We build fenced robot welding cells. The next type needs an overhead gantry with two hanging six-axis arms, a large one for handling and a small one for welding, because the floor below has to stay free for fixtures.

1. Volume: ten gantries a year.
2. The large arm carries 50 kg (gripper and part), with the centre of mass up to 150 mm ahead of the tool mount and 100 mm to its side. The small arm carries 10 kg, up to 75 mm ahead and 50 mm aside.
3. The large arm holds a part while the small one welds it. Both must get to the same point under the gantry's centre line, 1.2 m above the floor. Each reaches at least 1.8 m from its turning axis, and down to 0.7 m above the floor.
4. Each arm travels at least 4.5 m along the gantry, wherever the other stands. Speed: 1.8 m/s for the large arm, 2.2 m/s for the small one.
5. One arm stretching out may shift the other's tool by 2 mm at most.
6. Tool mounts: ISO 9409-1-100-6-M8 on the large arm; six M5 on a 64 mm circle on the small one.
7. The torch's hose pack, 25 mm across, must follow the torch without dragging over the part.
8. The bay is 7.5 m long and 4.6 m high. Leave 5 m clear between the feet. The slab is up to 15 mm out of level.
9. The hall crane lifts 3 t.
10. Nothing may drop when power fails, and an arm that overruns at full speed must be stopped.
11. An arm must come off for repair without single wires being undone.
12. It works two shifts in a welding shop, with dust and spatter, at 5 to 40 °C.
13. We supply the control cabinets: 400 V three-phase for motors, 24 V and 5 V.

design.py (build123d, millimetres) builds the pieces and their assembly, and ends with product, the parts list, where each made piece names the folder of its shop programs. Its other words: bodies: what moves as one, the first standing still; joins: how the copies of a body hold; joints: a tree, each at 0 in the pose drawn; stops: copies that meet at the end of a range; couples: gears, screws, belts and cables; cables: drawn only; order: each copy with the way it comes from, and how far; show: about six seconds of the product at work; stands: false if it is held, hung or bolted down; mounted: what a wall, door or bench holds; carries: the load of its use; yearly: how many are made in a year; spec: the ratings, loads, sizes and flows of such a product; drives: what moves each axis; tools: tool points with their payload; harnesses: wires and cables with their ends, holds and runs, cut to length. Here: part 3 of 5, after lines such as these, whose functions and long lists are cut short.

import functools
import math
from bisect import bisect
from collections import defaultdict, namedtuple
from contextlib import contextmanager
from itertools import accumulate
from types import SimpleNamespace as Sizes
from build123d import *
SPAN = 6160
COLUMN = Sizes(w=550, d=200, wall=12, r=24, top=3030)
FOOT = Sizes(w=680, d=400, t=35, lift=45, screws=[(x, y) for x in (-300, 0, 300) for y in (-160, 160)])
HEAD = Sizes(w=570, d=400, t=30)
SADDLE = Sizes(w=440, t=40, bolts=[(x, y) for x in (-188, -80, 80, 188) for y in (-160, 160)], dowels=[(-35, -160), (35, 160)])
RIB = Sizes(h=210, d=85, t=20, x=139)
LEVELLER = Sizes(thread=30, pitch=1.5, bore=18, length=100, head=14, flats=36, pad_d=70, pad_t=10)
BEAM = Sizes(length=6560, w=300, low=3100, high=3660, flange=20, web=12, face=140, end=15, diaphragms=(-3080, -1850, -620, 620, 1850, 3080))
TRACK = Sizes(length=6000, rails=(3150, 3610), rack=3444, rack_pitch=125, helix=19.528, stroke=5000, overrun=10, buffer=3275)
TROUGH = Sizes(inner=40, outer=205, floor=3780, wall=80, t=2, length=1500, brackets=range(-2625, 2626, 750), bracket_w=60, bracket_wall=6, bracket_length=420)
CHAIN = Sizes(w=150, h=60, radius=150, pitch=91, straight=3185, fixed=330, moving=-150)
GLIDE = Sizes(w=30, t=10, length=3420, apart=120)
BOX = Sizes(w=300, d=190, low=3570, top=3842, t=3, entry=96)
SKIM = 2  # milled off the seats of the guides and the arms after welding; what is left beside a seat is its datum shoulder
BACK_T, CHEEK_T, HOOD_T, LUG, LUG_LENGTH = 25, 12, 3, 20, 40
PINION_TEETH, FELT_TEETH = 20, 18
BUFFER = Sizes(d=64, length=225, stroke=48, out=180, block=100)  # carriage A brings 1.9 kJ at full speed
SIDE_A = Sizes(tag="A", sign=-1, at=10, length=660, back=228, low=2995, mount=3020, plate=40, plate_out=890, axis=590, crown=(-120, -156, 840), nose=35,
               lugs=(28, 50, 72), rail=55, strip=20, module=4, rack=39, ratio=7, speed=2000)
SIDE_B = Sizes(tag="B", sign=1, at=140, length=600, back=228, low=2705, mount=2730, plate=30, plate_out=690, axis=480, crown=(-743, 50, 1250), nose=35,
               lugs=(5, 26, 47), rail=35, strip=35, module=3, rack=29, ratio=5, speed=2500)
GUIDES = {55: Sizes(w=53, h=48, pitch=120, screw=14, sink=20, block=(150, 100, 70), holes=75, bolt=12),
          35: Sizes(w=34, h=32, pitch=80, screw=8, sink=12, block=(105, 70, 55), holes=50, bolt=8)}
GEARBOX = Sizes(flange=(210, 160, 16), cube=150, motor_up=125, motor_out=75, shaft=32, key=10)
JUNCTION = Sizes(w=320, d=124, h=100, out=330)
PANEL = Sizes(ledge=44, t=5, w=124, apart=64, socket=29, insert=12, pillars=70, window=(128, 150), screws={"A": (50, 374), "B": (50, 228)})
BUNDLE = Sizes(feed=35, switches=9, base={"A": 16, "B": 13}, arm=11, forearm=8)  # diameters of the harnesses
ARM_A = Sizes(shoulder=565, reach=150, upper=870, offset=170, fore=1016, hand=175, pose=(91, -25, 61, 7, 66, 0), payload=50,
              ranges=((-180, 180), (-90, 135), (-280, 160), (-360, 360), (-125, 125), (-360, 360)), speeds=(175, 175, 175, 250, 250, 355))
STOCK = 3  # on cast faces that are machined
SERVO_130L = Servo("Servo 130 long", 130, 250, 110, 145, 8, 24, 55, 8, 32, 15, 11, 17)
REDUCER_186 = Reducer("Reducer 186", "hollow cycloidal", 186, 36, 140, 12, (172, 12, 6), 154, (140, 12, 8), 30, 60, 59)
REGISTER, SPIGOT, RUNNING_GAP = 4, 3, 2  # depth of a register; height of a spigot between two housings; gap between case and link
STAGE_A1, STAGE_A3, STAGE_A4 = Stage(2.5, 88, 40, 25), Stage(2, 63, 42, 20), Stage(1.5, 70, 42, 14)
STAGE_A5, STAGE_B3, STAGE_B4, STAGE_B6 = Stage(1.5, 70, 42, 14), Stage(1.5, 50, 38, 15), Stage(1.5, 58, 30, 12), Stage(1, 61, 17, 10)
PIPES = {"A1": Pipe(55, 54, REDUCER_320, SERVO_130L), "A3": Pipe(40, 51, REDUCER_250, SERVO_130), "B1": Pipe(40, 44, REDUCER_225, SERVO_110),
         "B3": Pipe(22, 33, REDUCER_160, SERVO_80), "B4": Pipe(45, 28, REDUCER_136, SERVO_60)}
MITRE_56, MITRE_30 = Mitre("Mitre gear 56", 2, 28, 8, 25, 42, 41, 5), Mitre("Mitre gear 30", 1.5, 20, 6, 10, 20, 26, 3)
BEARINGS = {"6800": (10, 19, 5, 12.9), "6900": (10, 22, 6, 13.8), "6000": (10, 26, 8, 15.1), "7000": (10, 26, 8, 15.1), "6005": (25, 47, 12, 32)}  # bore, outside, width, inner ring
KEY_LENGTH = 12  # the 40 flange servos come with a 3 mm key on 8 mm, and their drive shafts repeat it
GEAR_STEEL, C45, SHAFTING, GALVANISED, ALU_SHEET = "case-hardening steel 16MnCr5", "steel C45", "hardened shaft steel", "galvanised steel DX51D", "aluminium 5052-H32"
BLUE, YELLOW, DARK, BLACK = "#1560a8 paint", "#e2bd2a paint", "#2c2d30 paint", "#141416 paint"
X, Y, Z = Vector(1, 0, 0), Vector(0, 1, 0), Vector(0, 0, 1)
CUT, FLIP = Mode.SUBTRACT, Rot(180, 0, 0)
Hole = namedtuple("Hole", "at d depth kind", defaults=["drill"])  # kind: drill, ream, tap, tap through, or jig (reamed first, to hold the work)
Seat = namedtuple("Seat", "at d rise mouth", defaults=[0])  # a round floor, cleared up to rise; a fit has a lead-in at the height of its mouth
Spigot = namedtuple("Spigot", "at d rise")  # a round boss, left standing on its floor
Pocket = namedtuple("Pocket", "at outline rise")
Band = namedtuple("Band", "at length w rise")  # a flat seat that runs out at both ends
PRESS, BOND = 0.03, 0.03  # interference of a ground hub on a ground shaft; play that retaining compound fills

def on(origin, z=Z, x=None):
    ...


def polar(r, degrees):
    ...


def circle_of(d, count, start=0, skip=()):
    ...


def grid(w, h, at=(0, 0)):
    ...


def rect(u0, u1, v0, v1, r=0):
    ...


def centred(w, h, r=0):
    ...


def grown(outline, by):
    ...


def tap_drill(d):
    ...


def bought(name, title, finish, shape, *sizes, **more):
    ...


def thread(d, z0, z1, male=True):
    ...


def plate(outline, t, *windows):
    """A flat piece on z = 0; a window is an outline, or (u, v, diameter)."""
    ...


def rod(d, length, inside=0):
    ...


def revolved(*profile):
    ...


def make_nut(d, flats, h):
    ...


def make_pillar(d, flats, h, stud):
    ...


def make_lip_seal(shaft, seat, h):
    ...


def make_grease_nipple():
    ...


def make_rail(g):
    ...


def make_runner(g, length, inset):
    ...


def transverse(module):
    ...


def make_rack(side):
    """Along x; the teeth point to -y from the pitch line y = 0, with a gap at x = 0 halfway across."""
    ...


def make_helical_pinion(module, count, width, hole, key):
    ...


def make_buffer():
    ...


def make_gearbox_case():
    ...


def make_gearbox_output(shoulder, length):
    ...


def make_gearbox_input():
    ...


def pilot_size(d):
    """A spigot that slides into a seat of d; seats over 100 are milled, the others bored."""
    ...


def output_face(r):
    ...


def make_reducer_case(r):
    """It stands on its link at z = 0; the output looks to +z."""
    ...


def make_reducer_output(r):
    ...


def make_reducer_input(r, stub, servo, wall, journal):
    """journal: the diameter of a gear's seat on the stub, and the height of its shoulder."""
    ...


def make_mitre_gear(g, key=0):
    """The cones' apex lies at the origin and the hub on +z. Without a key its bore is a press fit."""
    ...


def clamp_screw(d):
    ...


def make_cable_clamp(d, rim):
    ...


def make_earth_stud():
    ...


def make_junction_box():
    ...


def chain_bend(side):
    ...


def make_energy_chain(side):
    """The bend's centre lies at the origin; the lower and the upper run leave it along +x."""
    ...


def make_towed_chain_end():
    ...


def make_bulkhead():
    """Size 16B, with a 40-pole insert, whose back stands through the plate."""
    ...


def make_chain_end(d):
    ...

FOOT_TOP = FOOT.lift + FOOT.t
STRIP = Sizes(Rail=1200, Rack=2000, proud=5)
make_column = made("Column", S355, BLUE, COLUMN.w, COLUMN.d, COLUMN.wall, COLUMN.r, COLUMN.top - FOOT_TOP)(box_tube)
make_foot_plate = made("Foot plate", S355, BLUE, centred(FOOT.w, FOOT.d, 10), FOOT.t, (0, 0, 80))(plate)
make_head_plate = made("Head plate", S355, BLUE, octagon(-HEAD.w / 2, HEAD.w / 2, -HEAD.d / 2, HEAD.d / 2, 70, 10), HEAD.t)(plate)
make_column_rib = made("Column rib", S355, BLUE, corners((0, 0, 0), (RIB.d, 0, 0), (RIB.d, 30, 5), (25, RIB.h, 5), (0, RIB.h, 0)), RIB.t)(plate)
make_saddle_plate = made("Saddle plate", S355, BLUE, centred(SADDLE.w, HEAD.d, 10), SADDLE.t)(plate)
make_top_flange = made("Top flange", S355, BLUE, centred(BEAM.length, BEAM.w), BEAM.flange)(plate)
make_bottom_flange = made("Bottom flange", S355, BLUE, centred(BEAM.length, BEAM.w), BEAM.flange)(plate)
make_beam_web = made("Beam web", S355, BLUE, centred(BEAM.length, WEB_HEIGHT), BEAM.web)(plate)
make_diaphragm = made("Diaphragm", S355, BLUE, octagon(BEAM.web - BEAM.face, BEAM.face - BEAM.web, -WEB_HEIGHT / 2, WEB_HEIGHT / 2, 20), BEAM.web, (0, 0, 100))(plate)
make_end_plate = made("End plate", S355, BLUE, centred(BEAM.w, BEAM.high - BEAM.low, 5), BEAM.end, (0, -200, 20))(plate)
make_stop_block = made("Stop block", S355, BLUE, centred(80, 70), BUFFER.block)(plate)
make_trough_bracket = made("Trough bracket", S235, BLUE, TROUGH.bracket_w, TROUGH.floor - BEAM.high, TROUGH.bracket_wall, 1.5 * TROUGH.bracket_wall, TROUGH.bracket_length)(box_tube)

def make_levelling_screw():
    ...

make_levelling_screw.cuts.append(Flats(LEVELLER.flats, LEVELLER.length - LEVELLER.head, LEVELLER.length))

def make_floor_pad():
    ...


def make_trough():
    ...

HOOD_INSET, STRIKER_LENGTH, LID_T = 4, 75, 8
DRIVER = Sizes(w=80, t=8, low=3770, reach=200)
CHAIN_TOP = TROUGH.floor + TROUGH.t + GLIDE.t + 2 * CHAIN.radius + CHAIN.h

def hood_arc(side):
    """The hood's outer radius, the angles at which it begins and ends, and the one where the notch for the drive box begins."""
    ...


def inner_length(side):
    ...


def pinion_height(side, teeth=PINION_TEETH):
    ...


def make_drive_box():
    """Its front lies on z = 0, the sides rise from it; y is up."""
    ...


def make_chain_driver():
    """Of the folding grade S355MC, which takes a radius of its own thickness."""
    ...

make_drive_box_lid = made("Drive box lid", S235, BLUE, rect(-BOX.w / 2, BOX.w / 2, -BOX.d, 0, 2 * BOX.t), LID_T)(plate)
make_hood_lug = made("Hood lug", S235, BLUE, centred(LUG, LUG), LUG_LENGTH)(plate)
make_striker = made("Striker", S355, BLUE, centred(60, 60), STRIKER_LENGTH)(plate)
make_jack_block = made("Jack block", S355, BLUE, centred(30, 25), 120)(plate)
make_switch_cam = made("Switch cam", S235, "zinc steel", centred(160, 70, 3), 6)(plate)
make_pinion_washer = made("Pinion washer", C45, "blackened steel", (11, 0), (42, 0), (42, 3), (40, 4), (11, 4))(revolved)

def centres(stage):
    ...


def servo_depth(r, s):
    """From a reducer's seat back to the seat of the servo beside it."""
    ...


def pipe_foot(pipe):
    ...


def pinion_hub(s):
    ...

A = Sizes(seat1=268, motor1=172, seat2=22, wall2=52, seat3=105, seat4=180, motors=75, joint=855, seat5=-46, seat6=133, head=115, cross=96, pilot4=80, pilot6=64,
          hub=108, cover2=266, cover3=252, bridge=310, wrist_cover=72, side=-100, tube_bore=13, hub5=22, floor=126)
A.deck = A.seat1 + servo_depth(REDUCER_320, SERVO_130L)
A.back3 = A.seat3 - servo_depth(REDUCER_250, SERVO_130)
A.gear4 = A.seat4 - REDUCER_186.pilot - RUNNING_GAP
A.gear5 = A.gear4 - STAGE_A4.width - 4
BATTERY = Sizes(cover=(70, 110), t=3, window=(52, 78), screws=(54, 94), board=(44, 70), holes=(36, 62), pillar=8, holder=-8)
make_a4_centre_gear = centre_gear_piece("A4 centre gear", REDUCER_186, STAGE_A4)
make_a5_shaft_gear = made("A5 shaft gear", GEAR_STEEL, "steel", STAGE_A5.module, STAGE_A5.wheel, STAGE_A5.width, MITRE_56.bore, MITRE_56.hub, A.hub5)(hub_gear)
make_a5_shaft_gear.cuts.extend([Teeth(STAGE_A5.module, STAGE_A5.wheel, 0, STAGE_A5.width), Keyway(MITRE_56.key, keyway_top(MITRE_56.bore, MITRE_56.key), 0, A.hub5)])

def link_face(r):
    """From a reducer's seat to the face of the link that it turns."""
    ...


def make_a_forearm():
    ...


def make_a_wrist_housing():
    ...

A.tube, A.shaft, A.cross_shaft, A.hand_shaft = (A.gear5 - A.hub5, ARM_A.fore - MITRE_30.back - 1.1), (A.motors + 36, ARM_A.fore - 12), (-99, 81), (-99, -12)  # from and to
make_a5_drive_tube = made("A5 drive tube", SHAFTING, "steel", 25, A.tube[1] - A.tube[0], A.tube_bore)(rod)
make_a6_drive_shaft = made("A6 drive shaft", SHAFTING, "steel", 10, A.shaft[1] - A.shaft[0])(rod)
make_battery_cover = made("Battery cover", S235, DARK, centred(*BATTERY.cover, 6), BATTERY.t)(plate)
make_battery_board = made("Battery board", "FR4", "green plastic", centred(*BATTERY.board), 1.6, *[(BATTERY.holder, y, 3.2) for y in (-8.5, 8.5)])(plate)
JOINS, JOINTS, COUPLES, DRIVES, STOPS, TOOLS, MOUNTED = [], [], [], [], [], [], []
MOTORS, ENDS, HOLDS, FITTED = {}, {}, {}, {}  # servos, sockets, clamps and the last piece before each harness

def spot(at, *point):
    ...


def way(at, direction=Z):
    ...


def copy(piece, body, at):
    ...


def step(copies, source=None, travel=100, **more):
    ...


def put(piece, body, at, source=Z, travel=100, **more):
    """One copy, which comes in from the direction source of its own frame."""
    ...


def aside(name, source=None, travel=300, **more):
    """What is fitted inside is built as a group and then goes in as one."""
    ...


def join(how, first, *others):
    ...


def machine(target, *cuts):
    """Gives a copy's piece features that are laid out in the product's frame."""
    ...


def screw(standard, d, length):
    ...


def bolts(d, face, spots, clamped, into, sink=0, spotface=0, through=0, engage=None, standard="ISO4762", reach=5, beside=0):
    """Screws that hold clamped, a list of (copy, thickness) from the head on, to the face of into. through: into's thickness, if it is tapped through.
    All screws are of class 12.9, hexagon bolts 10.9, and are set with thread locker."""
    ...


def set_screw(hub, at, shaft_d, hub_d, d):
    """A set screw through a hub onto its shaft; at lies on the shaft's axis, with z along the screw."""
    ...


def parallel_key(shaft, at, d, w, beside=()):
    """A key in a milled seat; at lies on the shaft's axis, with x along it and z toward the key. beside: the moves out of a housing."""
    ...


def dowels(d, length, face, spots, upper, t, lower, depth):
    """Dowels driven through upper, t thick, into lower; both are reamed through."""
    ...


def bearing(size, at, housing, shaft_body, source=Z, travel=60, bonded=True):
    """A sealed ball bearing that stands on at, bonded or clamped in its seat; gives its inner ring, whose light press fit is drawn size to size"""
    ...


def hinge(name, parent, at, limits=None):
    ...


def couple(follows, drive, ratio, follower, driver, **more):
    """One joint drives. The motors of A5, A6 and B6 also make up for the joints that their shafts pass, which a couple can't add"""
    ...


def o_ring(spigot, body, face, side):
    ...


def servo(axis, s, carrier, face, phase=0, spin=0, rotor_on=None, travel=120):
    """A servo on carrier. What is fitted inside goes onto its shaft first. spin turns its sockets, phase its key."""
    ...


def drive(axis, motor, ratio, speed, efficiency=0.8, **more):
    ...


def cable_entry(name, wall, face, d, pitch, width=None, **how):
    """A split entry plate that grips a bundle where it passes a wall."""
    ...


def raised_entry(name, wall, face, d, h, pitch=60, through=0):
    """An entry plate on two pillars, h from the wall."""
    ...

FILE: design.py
def cable_clamp(name, base, face, d, under=(), rim=7.5, **how):
    """A block clamp that holds a bundle along the x of a face."""
    clamp = put(bought(f"Cable clamp {d}", f"two-piece cable clamp, {d} bore", "black plastic", make_cable_clamp, d, rim, material="PP"), base.body, face * Pos(0, 0, sum(t for _, t in under)), travel=90)
    bolts(6, face, [(0, -clamp_screw(d)), (0, clamp_screw(d))], [(clamp, d + 2 * rim), *under], base, **how)
    HOLDS[name] = {"by": clamp.name, "at": spot(clamp.at, 0, 0, d / 2 + rim), "along": way(face, X)}


def socket(name, unit, mouth, out, plug, row=X, **more):
    """The heavy-duty hoods hold modular 16 A, 500 V inserts; each goes by its number of contacts"""
    ENDS[name] = {"on": unit.name, "by": plug, "at": spot(unit.at, *mouth), "out": way(unit.at, out), "row": way(unit.at, row), "keyed": "coding and label",
                  **({"amps": 16} if plug.startswith("heavy") else {}), **more}


def junction_box(name, base, face, sockets, earth, **how):
    """earth: where the lead of its PE bar leaves it, which way, and the place of the stud that bonds the steel under it."""
    box = put(bought("Junction box", "wired junction box with heavy-duty and round sockets, 500 V", "#b9bcbd paint", make_junction_box, grams=3500), base.body, face, travel=40)
    FITTED[name] = bolts(6, face, grid(JUNCTION.w + 22, JUNCTION.d - 30), [(box, 4)], base, **how)[-1].name
    for kind, place in sockets.items():
        socket(f"{name} {kind}", box, *place)
    mouth, out, place = earth
    machine(base, Hole(face * Pos(*place), 8, 12, "tap through" if how else "tap"))
    stud = bought("Earth stud", "earthing stud M8 with toothed collar and nut", "brass", make_earth_stud, material="brass C360", threads=[thread(8, 0, -10)])
    stud = put(stud, base.body, face * Pos(*place), travel=30)
    ENDS[f"{name} PE"] = {"on": box.name, "by": "lead", "at": spot(face, *mouth), "out": way(face, out)}
    ENDS[f"{name} stud"] = {"on": stud.name, "by": "ring M8", "at": spot(stud.at, 0, 0, 6), "out": way(face, -out), "row": way(face)}


# ------------------------------------------------------------------ fitting: columns, beam and carriages
SWITCH_HEIGHT = BEAM.high + 75
RUN_OUT = TRACK.stroke / 2 + TRACK.overrun  # the limit switches trip halfway between the stroke's end and the buffer


def side_frame(sign):
    return on((0, 0, 0), X * sign, Y * sign)


def fit_column(sign):
    at = Pos(0, sign * SPAN / 2)
    feet = [at * Pos(x, y) for x, y in FOOT.screws]
    with aside(f"column {sign:+}", [0, 0, 1], 200):
        foot = put(make_foot_plate, "frame", at * Pos(0, 0, FOOT.lift))
        tube = join("weld", put(make_column, "frame", at * on((0, 0, FOOT_TOP), Z, X * sign)), foot)
        head = join("weld", put(make_head_plate, "frame", at * Pos(0, 0, COLUMN.top)), tube)
        for end, z, up in ((foot, FOOT_TOP, 1), (head, COLUMN.top, -1)):
            for x, out in grid(2 * RIB.x, 2):
                rib = at * on((x, out * COLUMN.d / 2, z), X * out * up, Y * out) * Pos(0, 0, -RIB.t / 2)
                join("weld", put(make_column_rib, "frame", rib, X, 120), tube, end)
        machine(foot, *[Hole(f * Pos(0, 0, FOOT_TOP), LEVELLER.thread, FOOT.t, "tap through") for f in feet])
        for f, (_, y) in zip(feet, FOOT.screws):
            put(make_levelling_screw, "frame", f * Pos(0, 0, LEVELLER.pad_t), path=[[0, 0, 90], [0, y, 0]])
        pads = [copy(make_floor_pad, "frame", f) for f in feet]
        step(pads, [0, 0, -1], 20)
        top = LEVELLER.pad_t + LEVELLER.length
        anchor = bought("Anchor stud", "bonded anchor rod M16, as far as it stands above the floor", "zinc steel", rod, 16, top + 30, material=C45, threads=[thread(16, 0, top + 30)])
        # On site the anchors are drilled and bonded through the levelling screws once the column stands
        studs = [copy(anchor, "frame", f) for f in feet]
        step(studs, [0, 0, 1], 150)
        step([copy(bought("Washer M16", "ISO7089 M16", None, rod, 30, 3, 17), "frame", f * Pos(0, 0, top)) for f in feet], [0, 0, 1], 40)
        step([copy(bought("Nut M16", "ISO4032 M16", None, make_nut, 16, 24, 14.8), "frame", f * Pos(0, 0, top + 3)) for f in feet], [0, 0, 1], 40)
    MOUNTED.extend(c.name for c in pads + studs)
    return Sizes(at=at, tube=tube, head=head)


def rack_screw_height(side):
    return TRACK.rack + side.rack / 2


def rack_depth(side):
    """From the carriage plate's front to the rack."""
    return side.back + BACK_T - BEAM.face - side.strip - side.rack


def buffer_nose(side):
    return RUN_OUT + inner_length(side) / 2 - 20


def fit_beam(columns):
    middle, welded = (BEAM.low + BEAM.high) / 2, {}
    with aside("beam", [0, 0, 1], 300):
        bottom = put(make_bottom_flange, "frame", on((0, 0, BEAM.low), Z, Y))
        ribs = [join("weld", put(make_diaphragm, "frame", on((0, y + BEAM.web / 2, middle), -Y), Y), bottom) for y in BEAM.diaphragms]
        webs = {s: join("weld", put(make_beam_web, "frame", side_frame(s) * Pos(0, middle, BEAM.face - BEAM.web)), bottom, *ribs) for s in (-1, 1)}
        top = join("weld", put(make_top_flange, "frame", on((0, 0, BEAM.high - BEAM.flange), Z, Y)), *webs.values())
        brackets = {y: join("weld", put(make_trough_bracket, "frame", side_frame(1) * Pos(y, (BEAM.high + TROUGH.floor) / 2, -TROUGH.bracket_length / 2), Y), top) for y in TROUGH.brackets}
        for side in (SIDE_A, SIDE_B):
            frame, web = side_frame(side.sign), webs[side.sign]
            strips = lambda kind, h: [join("weld", put(f"{kind} strip {side.tag}", "frame", frame * on((u, h, BEAM.face + (side.strip + STRIP.proud) / 2), X), Y), web)
                                      for u in range(-TRACK.length // 2, TRACK.length // 2, getattr(STRIP, kind))]
            welded[side.tag] = Sizes(
                rails=[strips("Rail", h) for h in TRACK.rails], rack=strips("Rack", rack_screw_height(side) + 10), brackets={u: brackets[u * side.sign] for u in TROUGH.brackets},
                stops={end: join("weld", put(make_stop_block, "frame", frame * on((end * (buffer_nose(side) + BUFFER.length), TRACK.buffer, BEAM.face + 35), X * end, Y * end), Y), web) for end in (-1, 1)},
                end=join("weld", put(make_end_plate, "frame", frame * on((BEAM.length / 2, middle, 0), X, -Z)), top, bottom),
                saddle=join("weld", put(make_saddle_plate, "frame", columns[side.sign].at * Pos(0, 0, BEAM.low - SADDLE.t), -Z), bottom))
    for side in (SIDE_A, SIDE_B):
        saddle, head = welded[side.tag].saddle, columns[side.sign].head
        dowels(16, 50, saddle.at * FLIP, SADDLE.dowels, head, HEAD.t, saddle, SADDLE.t)
        bolts(20, saddle.at * FLIP, SADDLE.bolts, [(head, HEAD.t)], saddle, through=SADDLE.t, engage=30, standard="ISO4017", reach=200, beside=300)
    return welded


def row(length, pitch):
    return [((k + 0.5) * pitch - length / 2, 0) for k in range(round(length / pitch))]


def screw_to_strips(strips, face, length, seat, part, t, d, pitch, **how):
    """A rail or rack on its milled seat, which is (from, to) across face."""
    for strip, (u, _) in zip(strips, row(TRACK.length, length)):
        machine(strip, Band(face * Pos(u, sum(seat) / 2), length, seat[1] - seat[0], STRIP.proud))
        bolts(d, face * Pos(u, 0), row(length, pitch), [(part, t)], strip, **how)


def fit_track(side, beam):
    """Rails, runner blocks, racks and buffers of one side. Each rail stands on a datum shoulder, and the rack's back lies against one."""
    frame, g, seat = side_frame(side.sign), GUIDES[side.rail], BEAM.face + side.strip
    blocks = []
    runner = bought(f"Runner block {side.rail}", f"ball runner block, size {side.rail}", "steel", make_runner, g, g.block[0], 0, material="bearing steel 100Cr6")
    wiper = bought(f"Block seal {side.rail}", f"front seal for runner block size {side.rail}", "#a3221c plastic", make_runner, g, 10, 3, material="PA6")
    for strips, h in zip(beam.rails, TRACK.rails):
        rail = put(bought(f"Rail {side.rail}", f"profile rail, size {side.rail} x {TRACK.length}", "steel", make_rail, g, material="bearing steel 100Cr6"), "frame", frame * Pos(0, h, seat))
        screw_to_strips(strips, rail.at, STRIP.Rail, (-g.w / 2, 36), rail, g.h, g.screw, g.pitch, sink=g.sink, through=side.strip, engage=18)
        for end in (-1, 1):
            at = rail.at * Pos(side.at + end * (side.length - g.block[0] - 30) / 2, 0)
            with aside(f"block {side.tag}{len(blocks) + 1}", way(frame, X), TRACK.length / 2 + 700):
                blocks.append(put(runner, f"travel {side.tag}", at))
                for e in (-1, 1):
                    seal = put(wiper, blocks[-1].body, at * Pos(e * (g.block[0] / 2 + 5), 0), X * e, 20)
                    bolts(4, at * on((e * g.block[0] / 2, 0, g.block[2] - 12), X * e), [(-12, 0), (12, 0)], [(seal, 10)], blocks[-1])
    rack = bought(f"Rack module {side.module}", f"helical rack, module {side.module} x {TRACK.length}, hardened and ground", "blackened steel", make_rack, side, material=C45)
    rack = put(rack, "frame", frame * Pos(0, TRACK.rack, seat))
    screw_to_strips(beam.rack, frame * Pos(0, rack_screw_height(side), seat), STRIP.Rack, (side.rack / 2 - side.module - 40, side.rack / 2 - side.module), rack, side.rack, 8, TRACK.rack_pitch,
                    sink=9, through=side.strip, engage=16)
    buffers = {}
    for end, block in beam.stops.items():
        at = frame * on((end * (buffer_nose(side) + BUFFER.length), TRACK.buffer, BUFFER.out), X * -end)
        machine(block, Hole(at, 20, 35, "tap"))
        buffers[end] = put(bought("Buffer", f"hydraulic end buffer {BUFFER.d} x {BUFFER.length}, stroke {BUFFER.stroke}, 3.4 kJ, with M20 stud", BLACK, make_buffer,
                                  grams=3200, threads=[thread(20, 0, -30)]), "frame", at, travel=50)
    return Sizes(blocks=blocks, rack=rack, buffers=buffers)

def fit_lubricator(side, track, back, front):
    """A grease cartridge with its own sealed battery, on the axle of a felt pinion"""
    tag, u, felt_body, shoulder = side.tag, -170, f"felt pinion {side.tag}", rack_depth(side)
    at = front * Pos(u, pinion_height(side, FELT_TEETH))
    machine(back, Hole(at, 16, BACK_T, "tap through"))
    title, gap = f"felt lubricating pinion, module {side.module}, on its hollow axle", shoulder - BACK_T
    axle = bought(f"Felt axle {tag}", title, "steel", revolved, (4, -gap - 28), (18, -gap - 28), (18, -gap - 25.1), (12, -gap - 25.1), (12, 0.1 - gap), (24, 0.1 - gap), (24, 0), (16, 0), (16, 12), (4, 12),
                  material=C45, threads=[thread(16, 0, 12)])
    felt = bought(f"Felt pinion {tag}", title, "#d8d2c0 plastic", make_helical_pinion, side.module, FELT_TEETH, 25, 12.1, 0, grams=40)
    unit = [copy(axle, back.body, at * Pos(0, 0, -BACK_T)), copy(felt, felt_body, at * Pos(0, 0, -shoulder - 25) * in_mesh(side, side.at + u + (side.rack - 25) / 2 * math.tan(math.radians(TRACK.helix)), FELT_TEETH))]
    step(unit, way(at, -Z), 40)
    hinge(felt_body, back.body, at)
    couple(felt_body, back.body, math.degrees(2 / transverse(side.module) / FELT_TEETH), unit[1], track.rack)
    put(bought("Lubricator", "automatic grease cartridge 125 ml, battery driven", "#c8c4b8 plastic", revolved, (0, -12), (16, -12), (16, 0), (26, 0), (26, 12), (72, 30, 4), (72, 110, 6), (0, 110),
               grams=330, threads=[thread(16, 0, -12)]), back.body, at, travel=30)


def fit_carriage(side, track):
    tag, body, g, inner = side.tag, f"travel {side.tag}", GUIDES[side.rail], inner_length(side)
    frame = side_frame(side.sign) * Pos(side.at, 0)
    corner = frame * on((0, side.low, side.back), -X, Z)
    crown, front = corner * Pos(*side.crown[:2]), frame * Pos(0, 0, side.back + BACK_T)
    with aside(f"carriage {tag}", path=[[0, 0, -11], way(frame, Z * 200)]):
        back = put(f"Carriage plate {tag}", body, frame * Pos(0, side.low, side.back))
        shelf = join("weld", put(f"Arm plate {tag}", body, frame * on((0, side.mount - SKIM, side.axis), Y), -Y), back)
        cheeks = [join("weld", put(f"Cheek {tag}", body, corner * Pos(0, 0, z), Z * math.copysign(1, z)), back, shelf) for z in (inner / 2, -side.length / 2)]
        join("weld", put(f"Nose bar {tag}", body, corner * Pos(side.plate_out - side.back + 20, side.nose - 3, -inner / 2), X), *cheeks)
        inside = math.sqrt((hood_arc(side)[0] - HOOD_T) ** 2 - LUG ** 2 / 4)
        lugs = [join("weld", put(make_hood_lug, body, crown * Rot(0, 0, a) * Pos(inside - LUG / 2, 0, z), X), wall) for a in side.lugs for wall, z in zip(cheeks, (inner / 2 - LUG_LENGTH, -inner / 2))]
        strikers = {end: join("weld", put(make_striker, body, frame * Pos(end * (inner / 2 - 50), TRACK.buffer, side.back - STRIKER_LENGTH), -Z), back) for end in (-1, 1)}
        under = pinion_height(side) - GEARBOX.flange[1] / 2
        jack = join("weld", put(make_jack_block, body, front * on((-60, under - 35, 12.5), X), Y), back)
        rear = frame * on((0, 0, side.back), -Z, -X)
        driver = put(make_chain_driver, body, rear * Pos(-CHAIN.moving - DRIVER.w, DRIVER.low), travel=30)
        bolts(8, driver.at, grid(40, 40, (DRIVER.w / 2, 35)), [(driver, DRIVER.t)], back)
        cam = put(make_switch_cam, body, rear * Pos(0, SWITCH_HEIGHT - 10), travel=30)
        bolts(6, cam.at, [(-60, -22), (60, -22)], [(cam, 6)], back)
        fit_lubricator(side, track, back, front)
    for h, free in zip(TRACK.rails, (2, 0)):  # only the upper blocks lie against their shoulder
        machine(back, Band(frame * on((0, h + 7 - free / 2, side.back + SKIM), -Z), inner, g.block[1] + 14 + free, SKIM))
    jig_holes(back, *[((u, v, BACK_T), Z, BACK_T + 1) for u, v in grid(260, 260, (0, sum(TRACK.rails) / 2 - side.low))])
    for block in track.blocks:
        bolts(g.bolt, block.at * Pos(0, 0, g.block[2]), grid(g.holes, g.holes), [(back, BACK_T - SKIM)], block, engage=1.5 * g.bolt, reach=750)
    JOINTS.append({"name": body, "type": "slide", "on": "frame", "moves": body, "at": spot(frame, 0, TRACK.rails[0], side.back), "axis": way(frame, X),
                   "range": [end * RUN_OUT - side.at for end in (-1, 1)]})
    STOPS.extend({"joint": body, "at": end * RUN_OUT - side.at, "between": [strikers[end].name, track.buffers[end].name]} for end in (-1, 1))
    return Sizes(frame=frame, front=front, crown=crown, back=back, shelf=shelf, lugs=lugs, driver=driver, jack=jack, body=body)


def in_mesh(side, u, teeth):
    """The turn at which a pinion under the rack at u has a tooth in a gap."""
    return Rot(0, 0, 90 + math.degrees(u / (transverse(side.module) * teeth / 2)))


def fit_travel_drive(side, track, car):
    """Right-angle gearbox, pinion and servo"""
    tag, g, radius = side.tag, GEARBOX, transverse(side.module) * PINION_TEETH / 2
    at, body, shoulder = car.front * Pos(0, pinion_height(side)), f"pinion {side.tag}", rack_depth(side)
    shaft, seat = at * in_mesh(side, side.at, PINION_TEETH), at * on((0, g.motor_up, g.motor_out), -Y, -X)
    title = f"right-angle servo gearbox {side.ratio}:1, low backlash"
    with aside(f"gearbox {tag}", path=[[0, 0, -11], [250 * side.sign, 0, 0]]):
        case = copy(bought(f"Gearbox {tag} case", title, "aluminium", make_gearbox_case, grams=14000), car.body, at)
        output = copy(bought(f"Gearbox {tag} output", title, "steel", make_gearbox_output, shoulder, side.rack - 0.5, material=C45), body, shaft)
        quill = copy(bought(f"Gearbox {tag} input", title, "steel", make_gearbox_input, material=C45), f"{car.body} motor", seat)
        step([case, output, quill])
        end = shaft * Pos(0, 0, -shoulder - side.rack)
        pinion = put(bought(f"Pinion module {side.module}", f"helical pinion, module {side.module}, {PINION_TEETH} teeth, hardened and ground", "steel", make_helical_pinion,
                            side.module, PINION_TEETH, side.rack, g.shaft, g.key, material=GEAR_STEEL), body, end, -Z, 60)
        put(make_pinion_washer, body, end * FLIP, travel=20)
        machine(output, Hole(end * Pos(0, 0, 0.5) * FLIP, 10, 24, "tap"))
        put(screw("ISO4762", 10, 25), body, end * Pos(0, 0, -4) * FLIP, travel=30)
    jacks = [at * on((u, -g.flange[1] / 2 - 50, 11), -Y) for u in (-40, 40)]  # they set the backlash
    machine(car.jack, *[Hole(j, 10, 30, "tap through") for j in jacks])
    step([copy(screw("ISO4017", 10, 55), car.body, j * Pos(0, 0, 5)) for j in jacks], [0, 0, -1], 56)
    bolts(12, at, grid(g.flange[0] - 30, g.flange[1] - 30), [(case, g.flange[2])], car.back, through=BACK_T)
    with servo(car.body, SERVO_130L, case, seat) as motor:
        drive(car.body, motor, side.ratio * 1000 / radius, side.speed, 0.92)
    hinge(body, car.body, at)
    couple(body, car.body, math.degrees(1 / radius), pinion, track.rack)
    couple(motor.body, body, side.ratio, quill, output, unit=True)


def fit_supply(side, beam, column, car):
    """Trough, chain, switches, boxes and clamps of one side."""
    tag, frame, t = side.tag, side_frame(side.sign), TROUGH
    middle = (t.inner + t.outer) / 2
    floor = lambda u, out=middle: frame * on((u, t.floor, out), Y)
    troughs = {k: put(make_trough, "frame", floor(k * t.length)) for k in range(-2, 2)}
    bar = bought("Glide bar", f"PE-UHMW glide bar {GLIDE.w} x {GLIDE.t}, drilled", "black plastic", plate, rect(0, GLIDE.length, -GLIDE.w / 2, GLIDE.w / 2), GLIDE.t, material="HDPE")
    bars = {v: put(bar, "frame", floor(-2 * t.length) * Pos(0, v, t.t)) for v in (-GLIDE.apart / 2, GLIDE.apart / 2)}
    anchor = bought("Chain end", "energy chain end bracket with strain relief", "black plastic", make_chain_end, BUNDLE.feed, material="PA6-GF30")
    anchor = put(anchor, "frame", floor(CHAIN.fixed) * Pos(0, 0, t.t + GLIDE.t))
    for u, bracket in beam.brackets.items():
        sheet, on_bars, under_chain = [(troughs[u // t.length], t.t)], u < GLIDE.length - 2 * t.length, u < CHAIN.fixed
        for v, bar in bars.items():
            over = [(anchor, 5)] * (on_bars and not under_chain) + [(bar, GLIDE.t)] * on_bars
            bolts(6, floor(u), [(0, v)], over + sheet, bracket, sink=6.5 * under_chain, through=t.bracket_wall, engage=8 if over else 6)
        if not on_bars:
            cable_clamp(f"{tag} trough {u}", bracket, floor(u), BUNDLE.feed, sheet, through=t.bracket_wall)

    for name, u in (("minus", t.brackets[0]), ("home", t.brackets[-2]), ("plus", t.brackets[-1])):
        inward = -math.copysign(1, u)
        face = frame * on((u + inward * t.bracket_w / 2, SWITCH_HEIGHT, side.back - 45), X * inward, Z)
        switch = put(bought("Track switch", "inductive proximity switch 24 V, 8 mm range, with moulded cable", "#e07b1a plastic", plate, centred(70, 30, 3), 20, grams=70), "frame", face, travel=30)
        bolts(4, face, [(-22, 0), (8, 0)], [(switch, 20)], beam.brackets[u], through=6)
        ENDS[f"{tag} {name}"] = {"on": switch.name, "by": "lead", "at": spot(face, -35, 0, 10), "out": way(face, -X)}

    wall = lambda h, out=0: frame * on((SPAN / 2 + COLUMN.d / 2, h, out), X, Y)
    sockets = {"power": (-85, "heavy-duty 40"), "signal": (15, "M23 19"), "switches": (100, "M12 12")}
    junction_box(f"{tag} column", column.tube, wall(1200) * Rot(0, 0, -90), {k: ((u, JUNCTION.d / 2, 45), Y, plug) for k, (u, plug) in sockets.items()},
                 ((0, -JUNCTION.d / 2, 20), -Y, (0, -160)), through=COLUMN.wall)
    for kind, d, out in (("feed", BUNDLE.feed, 50), ("switches", BUNDLE.switches, -80)):
        for h in (1700, 2600):
            cable_clamp(f"{tag} {kind} {h}", column.tube, wall(h, out), d, through=COLUMN.wall)
        cable_clamp(f"{tag} {kind} end", beam.end, frame * on((BEAM.length / 2 + BEAM.end, BEAM.high - 200, out), X, Y), d, through=BEAM.end)
    for u, d in zip(reversed(t.brackets[1:]), (BUNDLE.switches, BUNDLE.switches, 4, 4, 4, 4, 4)):
        cable_clamp(f"{tag} switches {u}", beam.brackets[u], floor(u, 19.5), d, through=6)

    top = car.frame * on((CHAIN.moving, CHAIN_TOP, middle), -Y)
    towed = put(bought("Towed chain end", "energy chain moving bracket with wired bulkhead box", "black plastic", make_towed_chain_end, grams=900), car.body, top)
    FITTED[f"{tag} chain"] = bolts(6, top, grid(30, CHAIN.w + 16, (35, 0)), [(towed, 5)], car.driver, through=DRIVER.t, engage=7)[-1].name
    for kind, plug, v, u in (("power", "heavy-duty 40", -16, 178), ("signal", "M23 19", 48, 100)):
        socket(f"{tag} towed {kind} in", towed, (0, v, CHAIN.h / 2), -X, plug, Y)
        socket(f"{tag} towed {kind}", towed, (u, CHAIN.w / 2, CHAIN.h / 2), Y, plug)
    chain = bought(f"Energy chain {tag}", f"closed energy chain {CHAIN.w} x {CHAIN.h}, R{CHAIN.radius}, for track {tag}", "black plastic", make_energy_chain, side, material="PA6-GF30")
    chain = put(chain, "frame", frame * Pos(chain_bend(side), CHAIN_TOP - CHAIN.radius - CHAIN.h / 2, middle), -X, 30)
    bolts(5, anchor.at * on((0, 0, CHAIN.h / 2), X), grid(CHAIN.w - 12, 24), [(anchor, 20)], chain, engage=10)
    HOLDS[f"{tag} fixed"] = {"by": anchor.name, "at": spot(anchor.at, 10, 0, CHAIN.h / 2), "along": way(frame, -X)}

    # The 16B housings, 113 x 43 over their flanges, lie across the box.
    sockets = {"power in": (128, 0, "heavy-duty 40"), "signal in": (72, 0, "M23 19"), "power": (15, 0, "heavy-duty 40"), "signal": (-60, 0, "heavy-duty 40"),
               "motor": (-130, 22, "M23 6"), "encoder": (-130, -22, "M17 8")}
    deck = car.shelf.at * Pos(0, 0, side.plate)
    junction_box(f"{tag} box", car.shelf, deck * Pos(0, side.axis - JUNCTION.out), {k: ((u, v, JUNCTION.h), Z, plug, Y) for k, (u, v, plug) in sockets.items()},
                 ((JUNCTION.w / 2, 15, 20), X, (235, 15)))

    with aside(f"drive box {tag}", [0, 0, 1], 300):
        box = put(make_drive_box, car.body, car.frame * on((0, BOX.low, side.back + BOX.d), -Z, -X))
        lid = join("weld", put(make_drive_box_lid, car.body, car.frame * on((0, BOX.top, side.back), Y)), box)
    for end in (-1, 1):
        bolts(5, car.frame * on((end * (BOX.w / 2 - BOX.t), BOX.top, side.back + BACK_T / 2), X * end), [(-20, 0), (-55, 0)], [(box, BOX.t)], car.back)
    entry = lid.at * Pos(BOX.entry, -BOX.d / 2, LID_T)
    machine(lid, Hole(entry, 88, LID_T + 1))  # the cable is changed with its plugs on
    cable_entry(f"{tag} lid", lid, entry, BUNDLE.feed, 112, 96, through=LID_T)


def fit_hood(side, car):
    sheet = put(f"Hood {side.tag}", car.body, car.crown, X, 500)
    r = hood_arc(side)[0] - HOOD_T
    sag = r - math.sqrt(r ** 2 - LUG ** 2 / 4)
    for lug in car.lugs:
        bolts(5, lug.at * on((LUG / 2 + sag, 0, LUG_LENGTH / 2), X), [(0, 0)], [(sheet, HOOD_T)], lug)


# ------------------------------------------------------------------ fitting: joints
JOINT_AXES = (Z, Y, Y, X, Y, X)


def link_frames(tag, arm, side):
    """The frames of the base and of the six links, and the joints between them.
    Each range is the whole one; the controller narrows those of axes 2 and 3 by the other's angle, which a range can't say"""
    frames = [on(spot(side_frame(side.sign), side.at, side.mount, side.axis), -Z, X)]
    shifts = ((0, 0, 0), (arm.reach, 0, arm.shoulder), (0, 0, arm.upper), (0, 0, arm.offset), (arm.fore, 0, 0), (arm.hand, 0, 0))
    for n, (shift, axis, angle, limits) in enumerate(zip(shifts, JOINT_AXES, arm.pose, arm.ranges), 1):
        frames.append(frames[-1] * Pos(shift) * Rot(*(axis * angle)))
        hinge(f"{tag}{n}", f"{tag}{n - 1}" if n > 1 else f"travel {tag}", frames[-1] * on((0, 0, 0), axis), [end - angle for end in limits])
    return frames


def face_off(casting, face, outline, rise=STOCK + 1):
    machine(casting, Pocket(face, outline, rise) if isinstance(outline, list) else Seat(face, outline, rise))


def register_bore(casting, face, d, depth):
    machine(casting, Seat(face * Pos(0, 0, -depth), d, depth, depth))


def reducer(axis, r, at, fixed, moving, gear=None, stage=None, servo_on_axis=None, wall=0, stub=0, journal=None, wheel_turn=0):
    """The three parts of a reducer, with the centre gear on its input."""
    title, body = f"{r.kind} reducer {r.d}, {r.ratio}:1, with main bearings and lip seals", f"{axis} motor" if servo_on_axis else f"{axis} input"
    stub = RUNNING_GAP + 3 if gear else stub
    unit = Sizes(r=r, at=at, axis=axis, body=body, stage=stage, wall=wall, servo=servo_on_axis,
                 case=copy(bought(f"{r.name} case", title, BLACK, make_reducer_case, r, material=C45), fixed, at),
                 output=copy(bought(f"{r.name} output", title, "blackened steel", make_reducer_output, r, material=C45), moving, at),
                 input=copy(bought(f"{r.name} input", title, "steel", make_reducer_input, r, stub, servo_on_axis, wall, journal, material=C45), body, at))
    step([unit.case, unit.output, unit.input])
    o_ring(r.spigot, fixed, at, 1)
    if gear:
        end = at * Rot(0, 0, wheel_turn) * Pos(0, 0, -r.pilot - stub)
        unit.gear = put(gear, body, end * Pos(0, 0, 3 - stage.width), -Z, 40)
        d = 8 if r.hub > 100 else 6 if r.hub > 80 else 4 if r.hub - r.bore > 20 else 3
        bolts(d, end * FLIP, circle_of((r.bore + r.hub) / 2, 6), [(unit.gear, stage.width - 3)], unit.input, sink=d + 0.5)
    if not servo_on_axis:
        hinge(body, fixed, at)
    joint = next(j for j in JOINTS if j["name"] == axis)
    unit.sense = round(Vector(joint["axis"]).dot(Vector(way(at)))) * (1 if moving == axis else -1)
    couple(body, axis, -r.ratio * unit.sense, unit.input, unit.output if moving == axis else unit.case, unit=True)
    return unit


def seat_reducer(unit, carrier, skip=(), clear=6, **how):
    r = unit.r
    face_off(carrier, unit.at, r.d + clear)
    register_bore(carrier, unit.at, r.spigot, r.pilot + 1)
    d, count, size = r.case_bolts
    bolts(size, unit.at, circle_of(d, count, 180 / count, skip), [(unit.case, r.h)], carrier, **{"sink": size + 1, "engage": 1.7 * size, **how})
    if unit.axis in PIPES:
        fit_pipe(unit, carrier, PIPES[unit.axis])


def fit_pipe(unit, carrier, pipe):
    """Bonded into the chamber's far wall; a lip seal in the reducer's output runs on its free end."""
    foot, depth, r = unit.at * Pos(0, 0, -pipe_foot(pipe)), pipe_foot(pipe) - pipe.chamber, unit.r
    machine(carrier, Seat(foot, pipe.d + 0.1, depth, depth))
    join("glue", put(f"{unit.axis} cable pipe", carrier.body, foot, travel=160), carrier)
    seal = bought(f"Lip seal {pipe.d}", f"radial shaft seal {pipe.d} x {r.bore} x 7", "black rubber", make_lip_seal, pipe.d, r.bore, 7, material="rubber NBR")
    join("press", put(seal, unit.output.body, unit.at * Pos(0, 0, output_face(r) - 7.5), travel=30), unit.output)


def grease_ports(casting, inlet, outlet):
    """A nipple, and across the chamber a seal screw that is taken out while grease is pumped. Each is (face, depth to the chamber)."""
    nipple = bought("Grease nipple", "grease nipple DIN 71412 A M6", "zinc steel", make_grease_nipple, material=C45, threads=[thread(6, 0, -6)])
    for piece, (face, depth) in ((nipple, inlet), (screw("ISO7380", 6, 8), outlet)):
        machine(casting, *[Hole(face, 6, depth, "tap through")] if depth < 20 else [Hole(face, 6, 10, "tap"), Hole(face, tap_drill(6), depth)])
        put(piece, casting.body, face, travel=20)


def fit_reducer(axis, r, carrier, at, moving, skip=(), screws=None, **how):
    with aside(f"{axis} reducer", way(at), 120):
        unit = reducer(axis, r, at, carrier.body, moving, **how)
    seat_reducer(unit, carrier, skip, **screws or {})
    return unit


def bolt_link(unit, link, grip, skip=(), face=None, start=None, **how):
    """Bolts a link to a reducer's output, on its register."""
    r = unit.r
    under = unit.at * Pos(0, 0, link_face(r)) * FLIP
    if face != 0:
        face_off(link, under, face or r.d + 12)
    register_bore(link, under, r.out, REGISTER)
    d, count, size = r.out_bolts
    bolts(size, unit.at * Pos(0, 0, output_face(r)), circle_of(d, count, 180 / count if start is None else start, skip), [(link, grip)], unit.output, **(how or {"spotface": STOCK + 2}), engage=1.6 * size)


def fit_pinion_servo(axis, s, stage, pinion, carrier, face, reach, wheel, ratio, speed, spin, wheel_turn=0, **more):
    """A servo whose pinion, reach from its flange, drives a wheel that lies toward -x of face."""
    phase = (180 - wheel_turn * stage.wheel) / stage.pinion
    with servo(axis, s, carrier, face, phase, spin) as motor:
        gear = put(pinion, motor.body, face * Rot(0, 0, phase) * Pos(0, 0, reach) * FLIP, -Z, 100)
        set_screw(gear, face * Rot(0, 0, phase) * on((0, 0, 12), Y), s.shaft, pinion_hub(s), 5)
    couple(motor.body, wheel.body, -stage.wheel / stage.pinion, gear, wheel)
    drive(axis, motor, ratio * stage.wheel / stage.pinion, speed, **more)


def fit_side_servo(unit, s, pinion, carrier, speed, spin=0, wall=None):
    face = unit.at * Pos(centres(unit.stage), 0, -servo_depth(unit.r, s))
    register_bore(carrier, face * FLIP, s.spigot, wall or s.reach + 2)
    fit_pinion_servo(unit.axis, s, unit.stage, pinion, carrier, face, s.reach, unit.gear, unit.r.ratio, speed, spin)


def fit_axial_servo(unit, carrier, speed, spin=0):
    face = unit.at * Pos(0, 0, -unit.wall)
    register_bore(carrier, face * FLIP, unit.servo.spigot, unit.wall - unit.r.pilot)
    with servo(unit.axis, unit.servo, carrier, face, spin=spin) as motor:
        drive(unit.axis, motor, unit.r.ratio, speed)


def mitre(g, body, apex, hub_way, toward, shaft, gap=False, travel=40):
    """A mitre gear pressed on its shaft at the bench. It meshes toward a direction of apex with a tooth, or with a gap."""
    piece = bought(g.name, f"mitre gear, module {g.module}, {g.teeth} teeth, hardened, bore {g.bore} ground", "steel", make_mitre_gear, g, material=GEAR_STEEL)
    return join("press", put(piece, body, apex * on((0, 0, 0), hub_way, toward) * Rot(0, 0, 180 / g.teeth * gap), -Z, travel), shaft)


def keyed_mitre(g, apex, hub_way, window, shaft, slide, bench=False):
    """A mitre gear that comes in by a window and is slid over its key by hand; its set screw looks to the window.
    On a reducer's input it is fitted at the bench, and turned by half a tooth to meet its mate with a gap."""
    piece = bought(f"{g.name} keyed", f"mitre gear, module {g.module}, {g.teeth} teeth, hardened, bore {g.bore} H7 with keyway", "steel", make_mitre_gear, g, g.key, material=GEAR_STEEL)
    at = apex * on((0, 0, 0), hub_way, window.cross(hub_way)) * Rot(0, 0, 180 / g.teeth * bench)
    out = [way(at, Z * -slide)] + [way(apex, window * 130)] * (not bench)
    parallel_key(shaft, at * on((0, 0, g.back - 0.5 - KEY_LENGTH / 2), X, Z), g.bore, g.key, () if bench else out)
    gear = put(piece, shaft.body, at, path=out)
    set_screw(gear, at * on((0, 0, g.back - 6.5), Y), g.bore, g.hub, g.key + 1)
    return gear


def thrust_sleeve(ring, size, at, length, **how):
    """A spacer between a gear's hub and an inner ring: it sets the mesh and carries the thrust."""
    inside, _, _, outside = BEARINGS[size]
    sleeve = bought(f"Sleeve {inside}x{length}", f"ground spacer sleeve, bore {inside}, {length} long", "steel", rod, math.floor(outside - 0.5), length, inside + 0.1, material=C45)
    put(sleeve, ring.body, at, **how)


def fit_cover(make, frame, carrier, face, spots, t, d=5, source=None, travel=60, at=None, **how):
    """Covers over grease are bedded in liquid gasket, which isn't drawn"""
    cover = copy(make, carrier.body, at or frame)
    step([cover], source or way(face), travel)
    bolts(d, face, spots, [(cover, t)], carrier, **how)
    return cover


def xz(points):
    """(x, z) as a face that looks to +y sees them."""
    return [(p[0], -p[1], *p[2:]) for p in reversed(points)]


def fit_sheet_cover(make, frame, carrier, y, out, outline, spots, t, d=5, **how):
    """A flat cover on a milled rim at y, which looks to out x Y."""
    face, seen = frame * on((0, y, 0), Y * out), xz if out > 0 else list
    face_off(carrier, face, seen(grown(outline, 12)))
    fit_cover(make, frame, carrier, face, seen(spots), t, d, at=frame * on((0, y + t * (out > 0), 0), -Y), **how)


def plug(casting, face, d, finish, depth=6, drilled=False):
    """A steel cup in a rubber skin 1 thick, which the bore squeezes by 20%."""
    if depth:
        machine(casting, Hole(face * Pos(0, 0, 3), d, depth + 3) if drilled else Seat(face * Pos(0, 0, -depth), d, depth + 3))
    join("press", put(bought(f"Sealing cap {d}", f"sealing end cap {d} x 6", finish, rod, d + 0.4, 6, material="rubber NBR"), casting.body, face * Pos(0, 0, -6), travel=20), casting)


def fit_battery(tag, base, face):
    """The encoders' backup cell, on a board behind a cover."""
    b = BATTERY
    with aside(f"battery {tag}", path=[way(face, Z * 60), [0, 500, 0]]):
        cover = put(make_battery_cover, base.body, face)
        inside = face * FLIP
        pillar = bought("Board pillar", f"hexagon spacer M3 x {b.pillar}, male and female", "brass", make_pillar, 3, 5.5, b.pillar, b.t, material="brass C360", threads=[thread(3, 0, -3)])
        machine(cover, *[Hole(inside * Pos(*p), 3, b.t, "tap through") for p in grid(*b.holes)])
        pillars = [put(pillar, base.body, inside * Pos(*p), travel=10) for p in grid(*b.holes)]
        board = put(make_battery_board, base.body, inside * Pos(0, 0, b.pillar), travel=20)
        for post in pillars:
            bolts(3, post.at * Pos(0, 0, b.pillar), [(0, 0)], [(board, 1.6)], post, engage=4.5)
    FITTED[f"{tag} battery"] = bolts(5, face, grid(*b.screws), [(cover, b.t)], base)[-1].name
    ENDS[f"{tag} battery"] = {"board": board.name, "ref": "J1"}


def fit_connectors(side, base):
    """The arm's own harness ends here, so the arm is wired and tried on the floor, and comes down again with two plugs pulled."""
    p, tag, ledge = PANEL, side.tag, base.at * Pos(0, 0, PANEL.ledge) * FLIP
    with aside(f"connectors {tag}", way(ledge), 160):
        panel = put(f"{tag} connector plate", base.body, ledge)
        for kind, u in (("power", side.sign * p.apart / 2), ("signal", -side.sign * p.apart / 2)):
            housing = put(bought("Bulkhead socket", "heavy-duty bulkhead housing 16B with 40-pole insert", "#8d9194 paint", make_bulkhead, grams=210), base.body, ledge * Pos(u, 0, p.t) * Rot(0, 0, 90), travel=30)
            bolts(4, housing.at, grid(103, 32), [(housing, 4)], panel, through=p.t, engage=6)
            socket(f"{tag} jumper {kind}", housing, (0, 0, p.socket), Z, "heavy-duty 40")
            socket(f"{tag} base {kind}", housing, (0, 0, -p.insert), -Z, "heavy-duty 40", on=panel.name, drawn=housing.name)
        raised_entry(f"{tag} base", panel, ledge * FLIP, BUNDLE.base[tag], p.pillars, through=p.t)
    bolts(5, ledge, grid(*p.screws[tag]), [(panel, p.t)], base)


def hang_arm(tag, base, shelf, side, t, d, spots, pins):
    face = base.at
    face_off(base, face * FLIP, rect(min(x for x, _ in spots) - 45, max(x for x, _ in spots) + 45, -max(y for _, y in spots) - 45, max(y for _, y in spots) + 45, 30))
    inward, outward = side.axis - side.back - BACK_T - 45, side.plate_out - side.axis + 5
    machine(shelf, Band(shelf.at * Pos(0, (inward - outward) / 2, SKIM) * FLIP, inner_length(side), inward + outward, SKIM))
    jig_holes(shelf, *[((u, inward + 20, side.plate), Z, side.plate + 1) for u in (-240, -80, 80, 240)])
    dowels(12, 40, face, pins, base, t, shelf, side.plate - SKIM)
    FITTED[f"{tag} shelf"] = bolts(d, face, spots, [(base, t - 2)], shelf, spotface=4, through=side.plate - SKIM, reach=15, beside=250)[-1].name


def jig_holes(casting, *holes, d=8):
    """Holes (point, direction, depth) by which an iron or steel piece is screwed to the mill's table."""
    machine(casting, *[Hole(casting.at * on(point, direction), d, depth, "jig") for point, direction, depth in holes])


def arm_clamps(tag, casting, pads, out, caps, d):
    """The harness's clamps in an upper arm, and the caps that close its jig holes."""
    for k, point in enumerate(pads, 1):
        cable_clamp(f"{tag} upper {k}", casting, casting.at * on(point, out, Z), BUNDLE.arm, rim=4.5, sink=4)
    cap = bought(f"Hole plug {d}", f"press-in hole plug {d} x 6", "#e2bd2a plastic", rod, d + 0.08, 6, material="PA6")
    for point in caps:
        join("press", put(cap, casting.body, casting.at * on(point, out), Z if abs(point[1]) > 150 else -Z, 15), casting)


def zero_marks(f, arm, *marks):
    """Two drilled dots at each joint, which line up at its zero. Each mark is a direction, then (copy, radius, place on the axis) on the link before and on the link after."""
    for frame, axis, angle, (out, *dots) in zip(f[1:], JOINT_AXES, arm.pose, marks):
        for at, (part, r, h) in zip((frame * Rot(*(axis * -angle)), frame), dots):
            machine(part, Hole(at * on(out * r + axis * h, out), 3, 0.5))


def tool_flange(flange, arm, frame, d, size, depth):
    machine(flange, *[Hole(frame * on((0, 0, 0), X) * Pos(*p), size, depth, "tap through") for p in circle_of(d, 6)], Hole(frame * on((0, 0, 0), X) * Pos(*polar(d / 2, 30)), size, depth + 2, "ream"))
    TOOLS.append({"on": flange.name, "at": spot(frame), "payload_kg": arm.payload})


# ------------------------------------------------------------------ fitting: arm A
def fit_forearm_a(f):
    """Forearm and wrist housing with the A4 reducer and the two concentric drive shafts. Their insides"""
    along, apex = lambda x, way=X: f[4] * on((x, 0, 0), way), f[4] * Pos(ARM_A.fore, 0, 0)
    forearm = put(make_a_forearm, "A4", f[4])
    root = A.seat4 + output_face(REDUCER_186)
    register_bore(forearm, along(root, -X), 47, 13)
    rear = bearing("6005", along(root + 1), forearm, "A5 tube", -Z)
    face_off(forearm, along(A.joint + SPIGOT), 130)
    machine(forearm, Spigot(along(A.joint), pilot_size(A.pilot4), SPIGOT))
    with aside("A wrist housing", way(f[4], X)):
        wrist = put(make_a_wrist_housing, "A4", f[4])
        face_off(wrist, along(A.joint, -X), 130)
        register_bore(wrist, along(A.joint, -X), A.pilot4, REGISTER)
        machine(wrist, Seat(along(875, -X), 47, 17), Seat(along(953, -X), 47, 16), Seat(along(980, -X), 44, 28), Spigot(along(A.joint + 18), 90, STOCK))
        front, middle = [bearing("6005", along(x), wrist, "A5 tube", -Z, 120) for x in (941, 860)]
    machine(forearm, Hole(along(A.joint) * Pos(0, 51), 5.7, 15))
    dowels(6, 24, along(A.joint), [(0, 51)], wrist, 18, forearm, 12)
    bolts(6, along(A.joint), [polar(51, a + 16 * k) for a in (45, 135, 225, 315) for k in (-1, 0, 1)], [(wrist, 18)], forearm, engage=12, beside=120)
    with aside("A5 tube", way(f[4], -X), 900):
        tube = join("press", put(make_a5_drive_tube, "A5 tube", along(A.tube[0])), rear, middle, front)
        # Two steady bushes part the A6 shaft into three spans: it would whirl at 14000 rpm, and runs at 4733.
        steady = bought("Steady bush", "oil-filled sintered bronze bush 10 x 13 x 16", "bronze", rod, A.tube_bore - BOND, 16, 10.06, material="sintered bronze")
        for k in (2, 1):
            join("glue", put(steady, tube.body, along(round(A.tube[0] + k * (A.tube[1] - A.tube[0]) / 3) - 8), -Z, 620), tube)
        for end in (along(A.tube[0], -X), along(A.tube[1])):
            machine(tube, Hole(end, 13.7, 11), Hole(end, 14, 10, "ream"))
            join("press", put(bought("Needle bush", "drawn cup needle bearing HK1010", "steel", rod, 14 + PRESS, 10, 10.04, material="bearing steel 100Cr6"), tube.body, end * Pos(0, 0, -10), travel=20), tube)
    thrust_sleeve(front, "6005", along(953), 22, path=[way(f[4], X * 50), way(f[4], Y * 130)])
    pinion5 = keyed_mitre(MITRE_56, apex, -X, Y, tube, 30)
    shaft = put(make_a6_drive_shaft, "A6 motor", along(A.shaft[0]), -Z, 950)
    put(bought("Thrust washer", "bronze thrust washer 10 x 20 x 1", "bronze", rod, 20, 1, 10.1, material="phosphor bronze"), shaft.body, along(ARM_A.fore - MITRE_30.back - 1),
        path=[way(f[4], X * 25), way(f[4], Y * 130)])
    pinion6 = keyed_mitre(MITRE_30, apex, -X, Y, shaft, 20)
    at = f[3] * on((A.seat4, 0, ARM_A.offset), X)
    with aside("A4 reducer", way(at, -Z), 160):
        unit = reducer("A4", REDUCER_186, at, "A3", "A4", make_a4_centre_gear, STAGE_A4, wheel_turn=ARM_A.pose[3])
    machine(forearm, Spigot(along(root + 48), 126, STOCK))
    bolt_link(unit, forearm, 48, face=176, beside=120)
    at = f[4] * on((A.gear5, 0, 0), -X, -Y)
    parallel_key(tube, at * on((0, 0, STAGE_A5.width / 2), X, Z), MITRE_56.bore, MITRE_56.key)
    wheel = put(make_a5_shaft_gear, "A5 tube", at, travel=60)
    set_screw(wheel, at * on((0, 0, A.hub5 - 4), Y), MITRE_56.bore, MITRE_56.hub, 5)
    hinge("A5 tube", "A4", along(A.tube[0]))
    return Sizes(unit=unit, forearm=forearm, wrist=wrist, wheel=wheel, shaft=shaft, pinion5=pinion5, pinion6=pinion6, apex=apex)
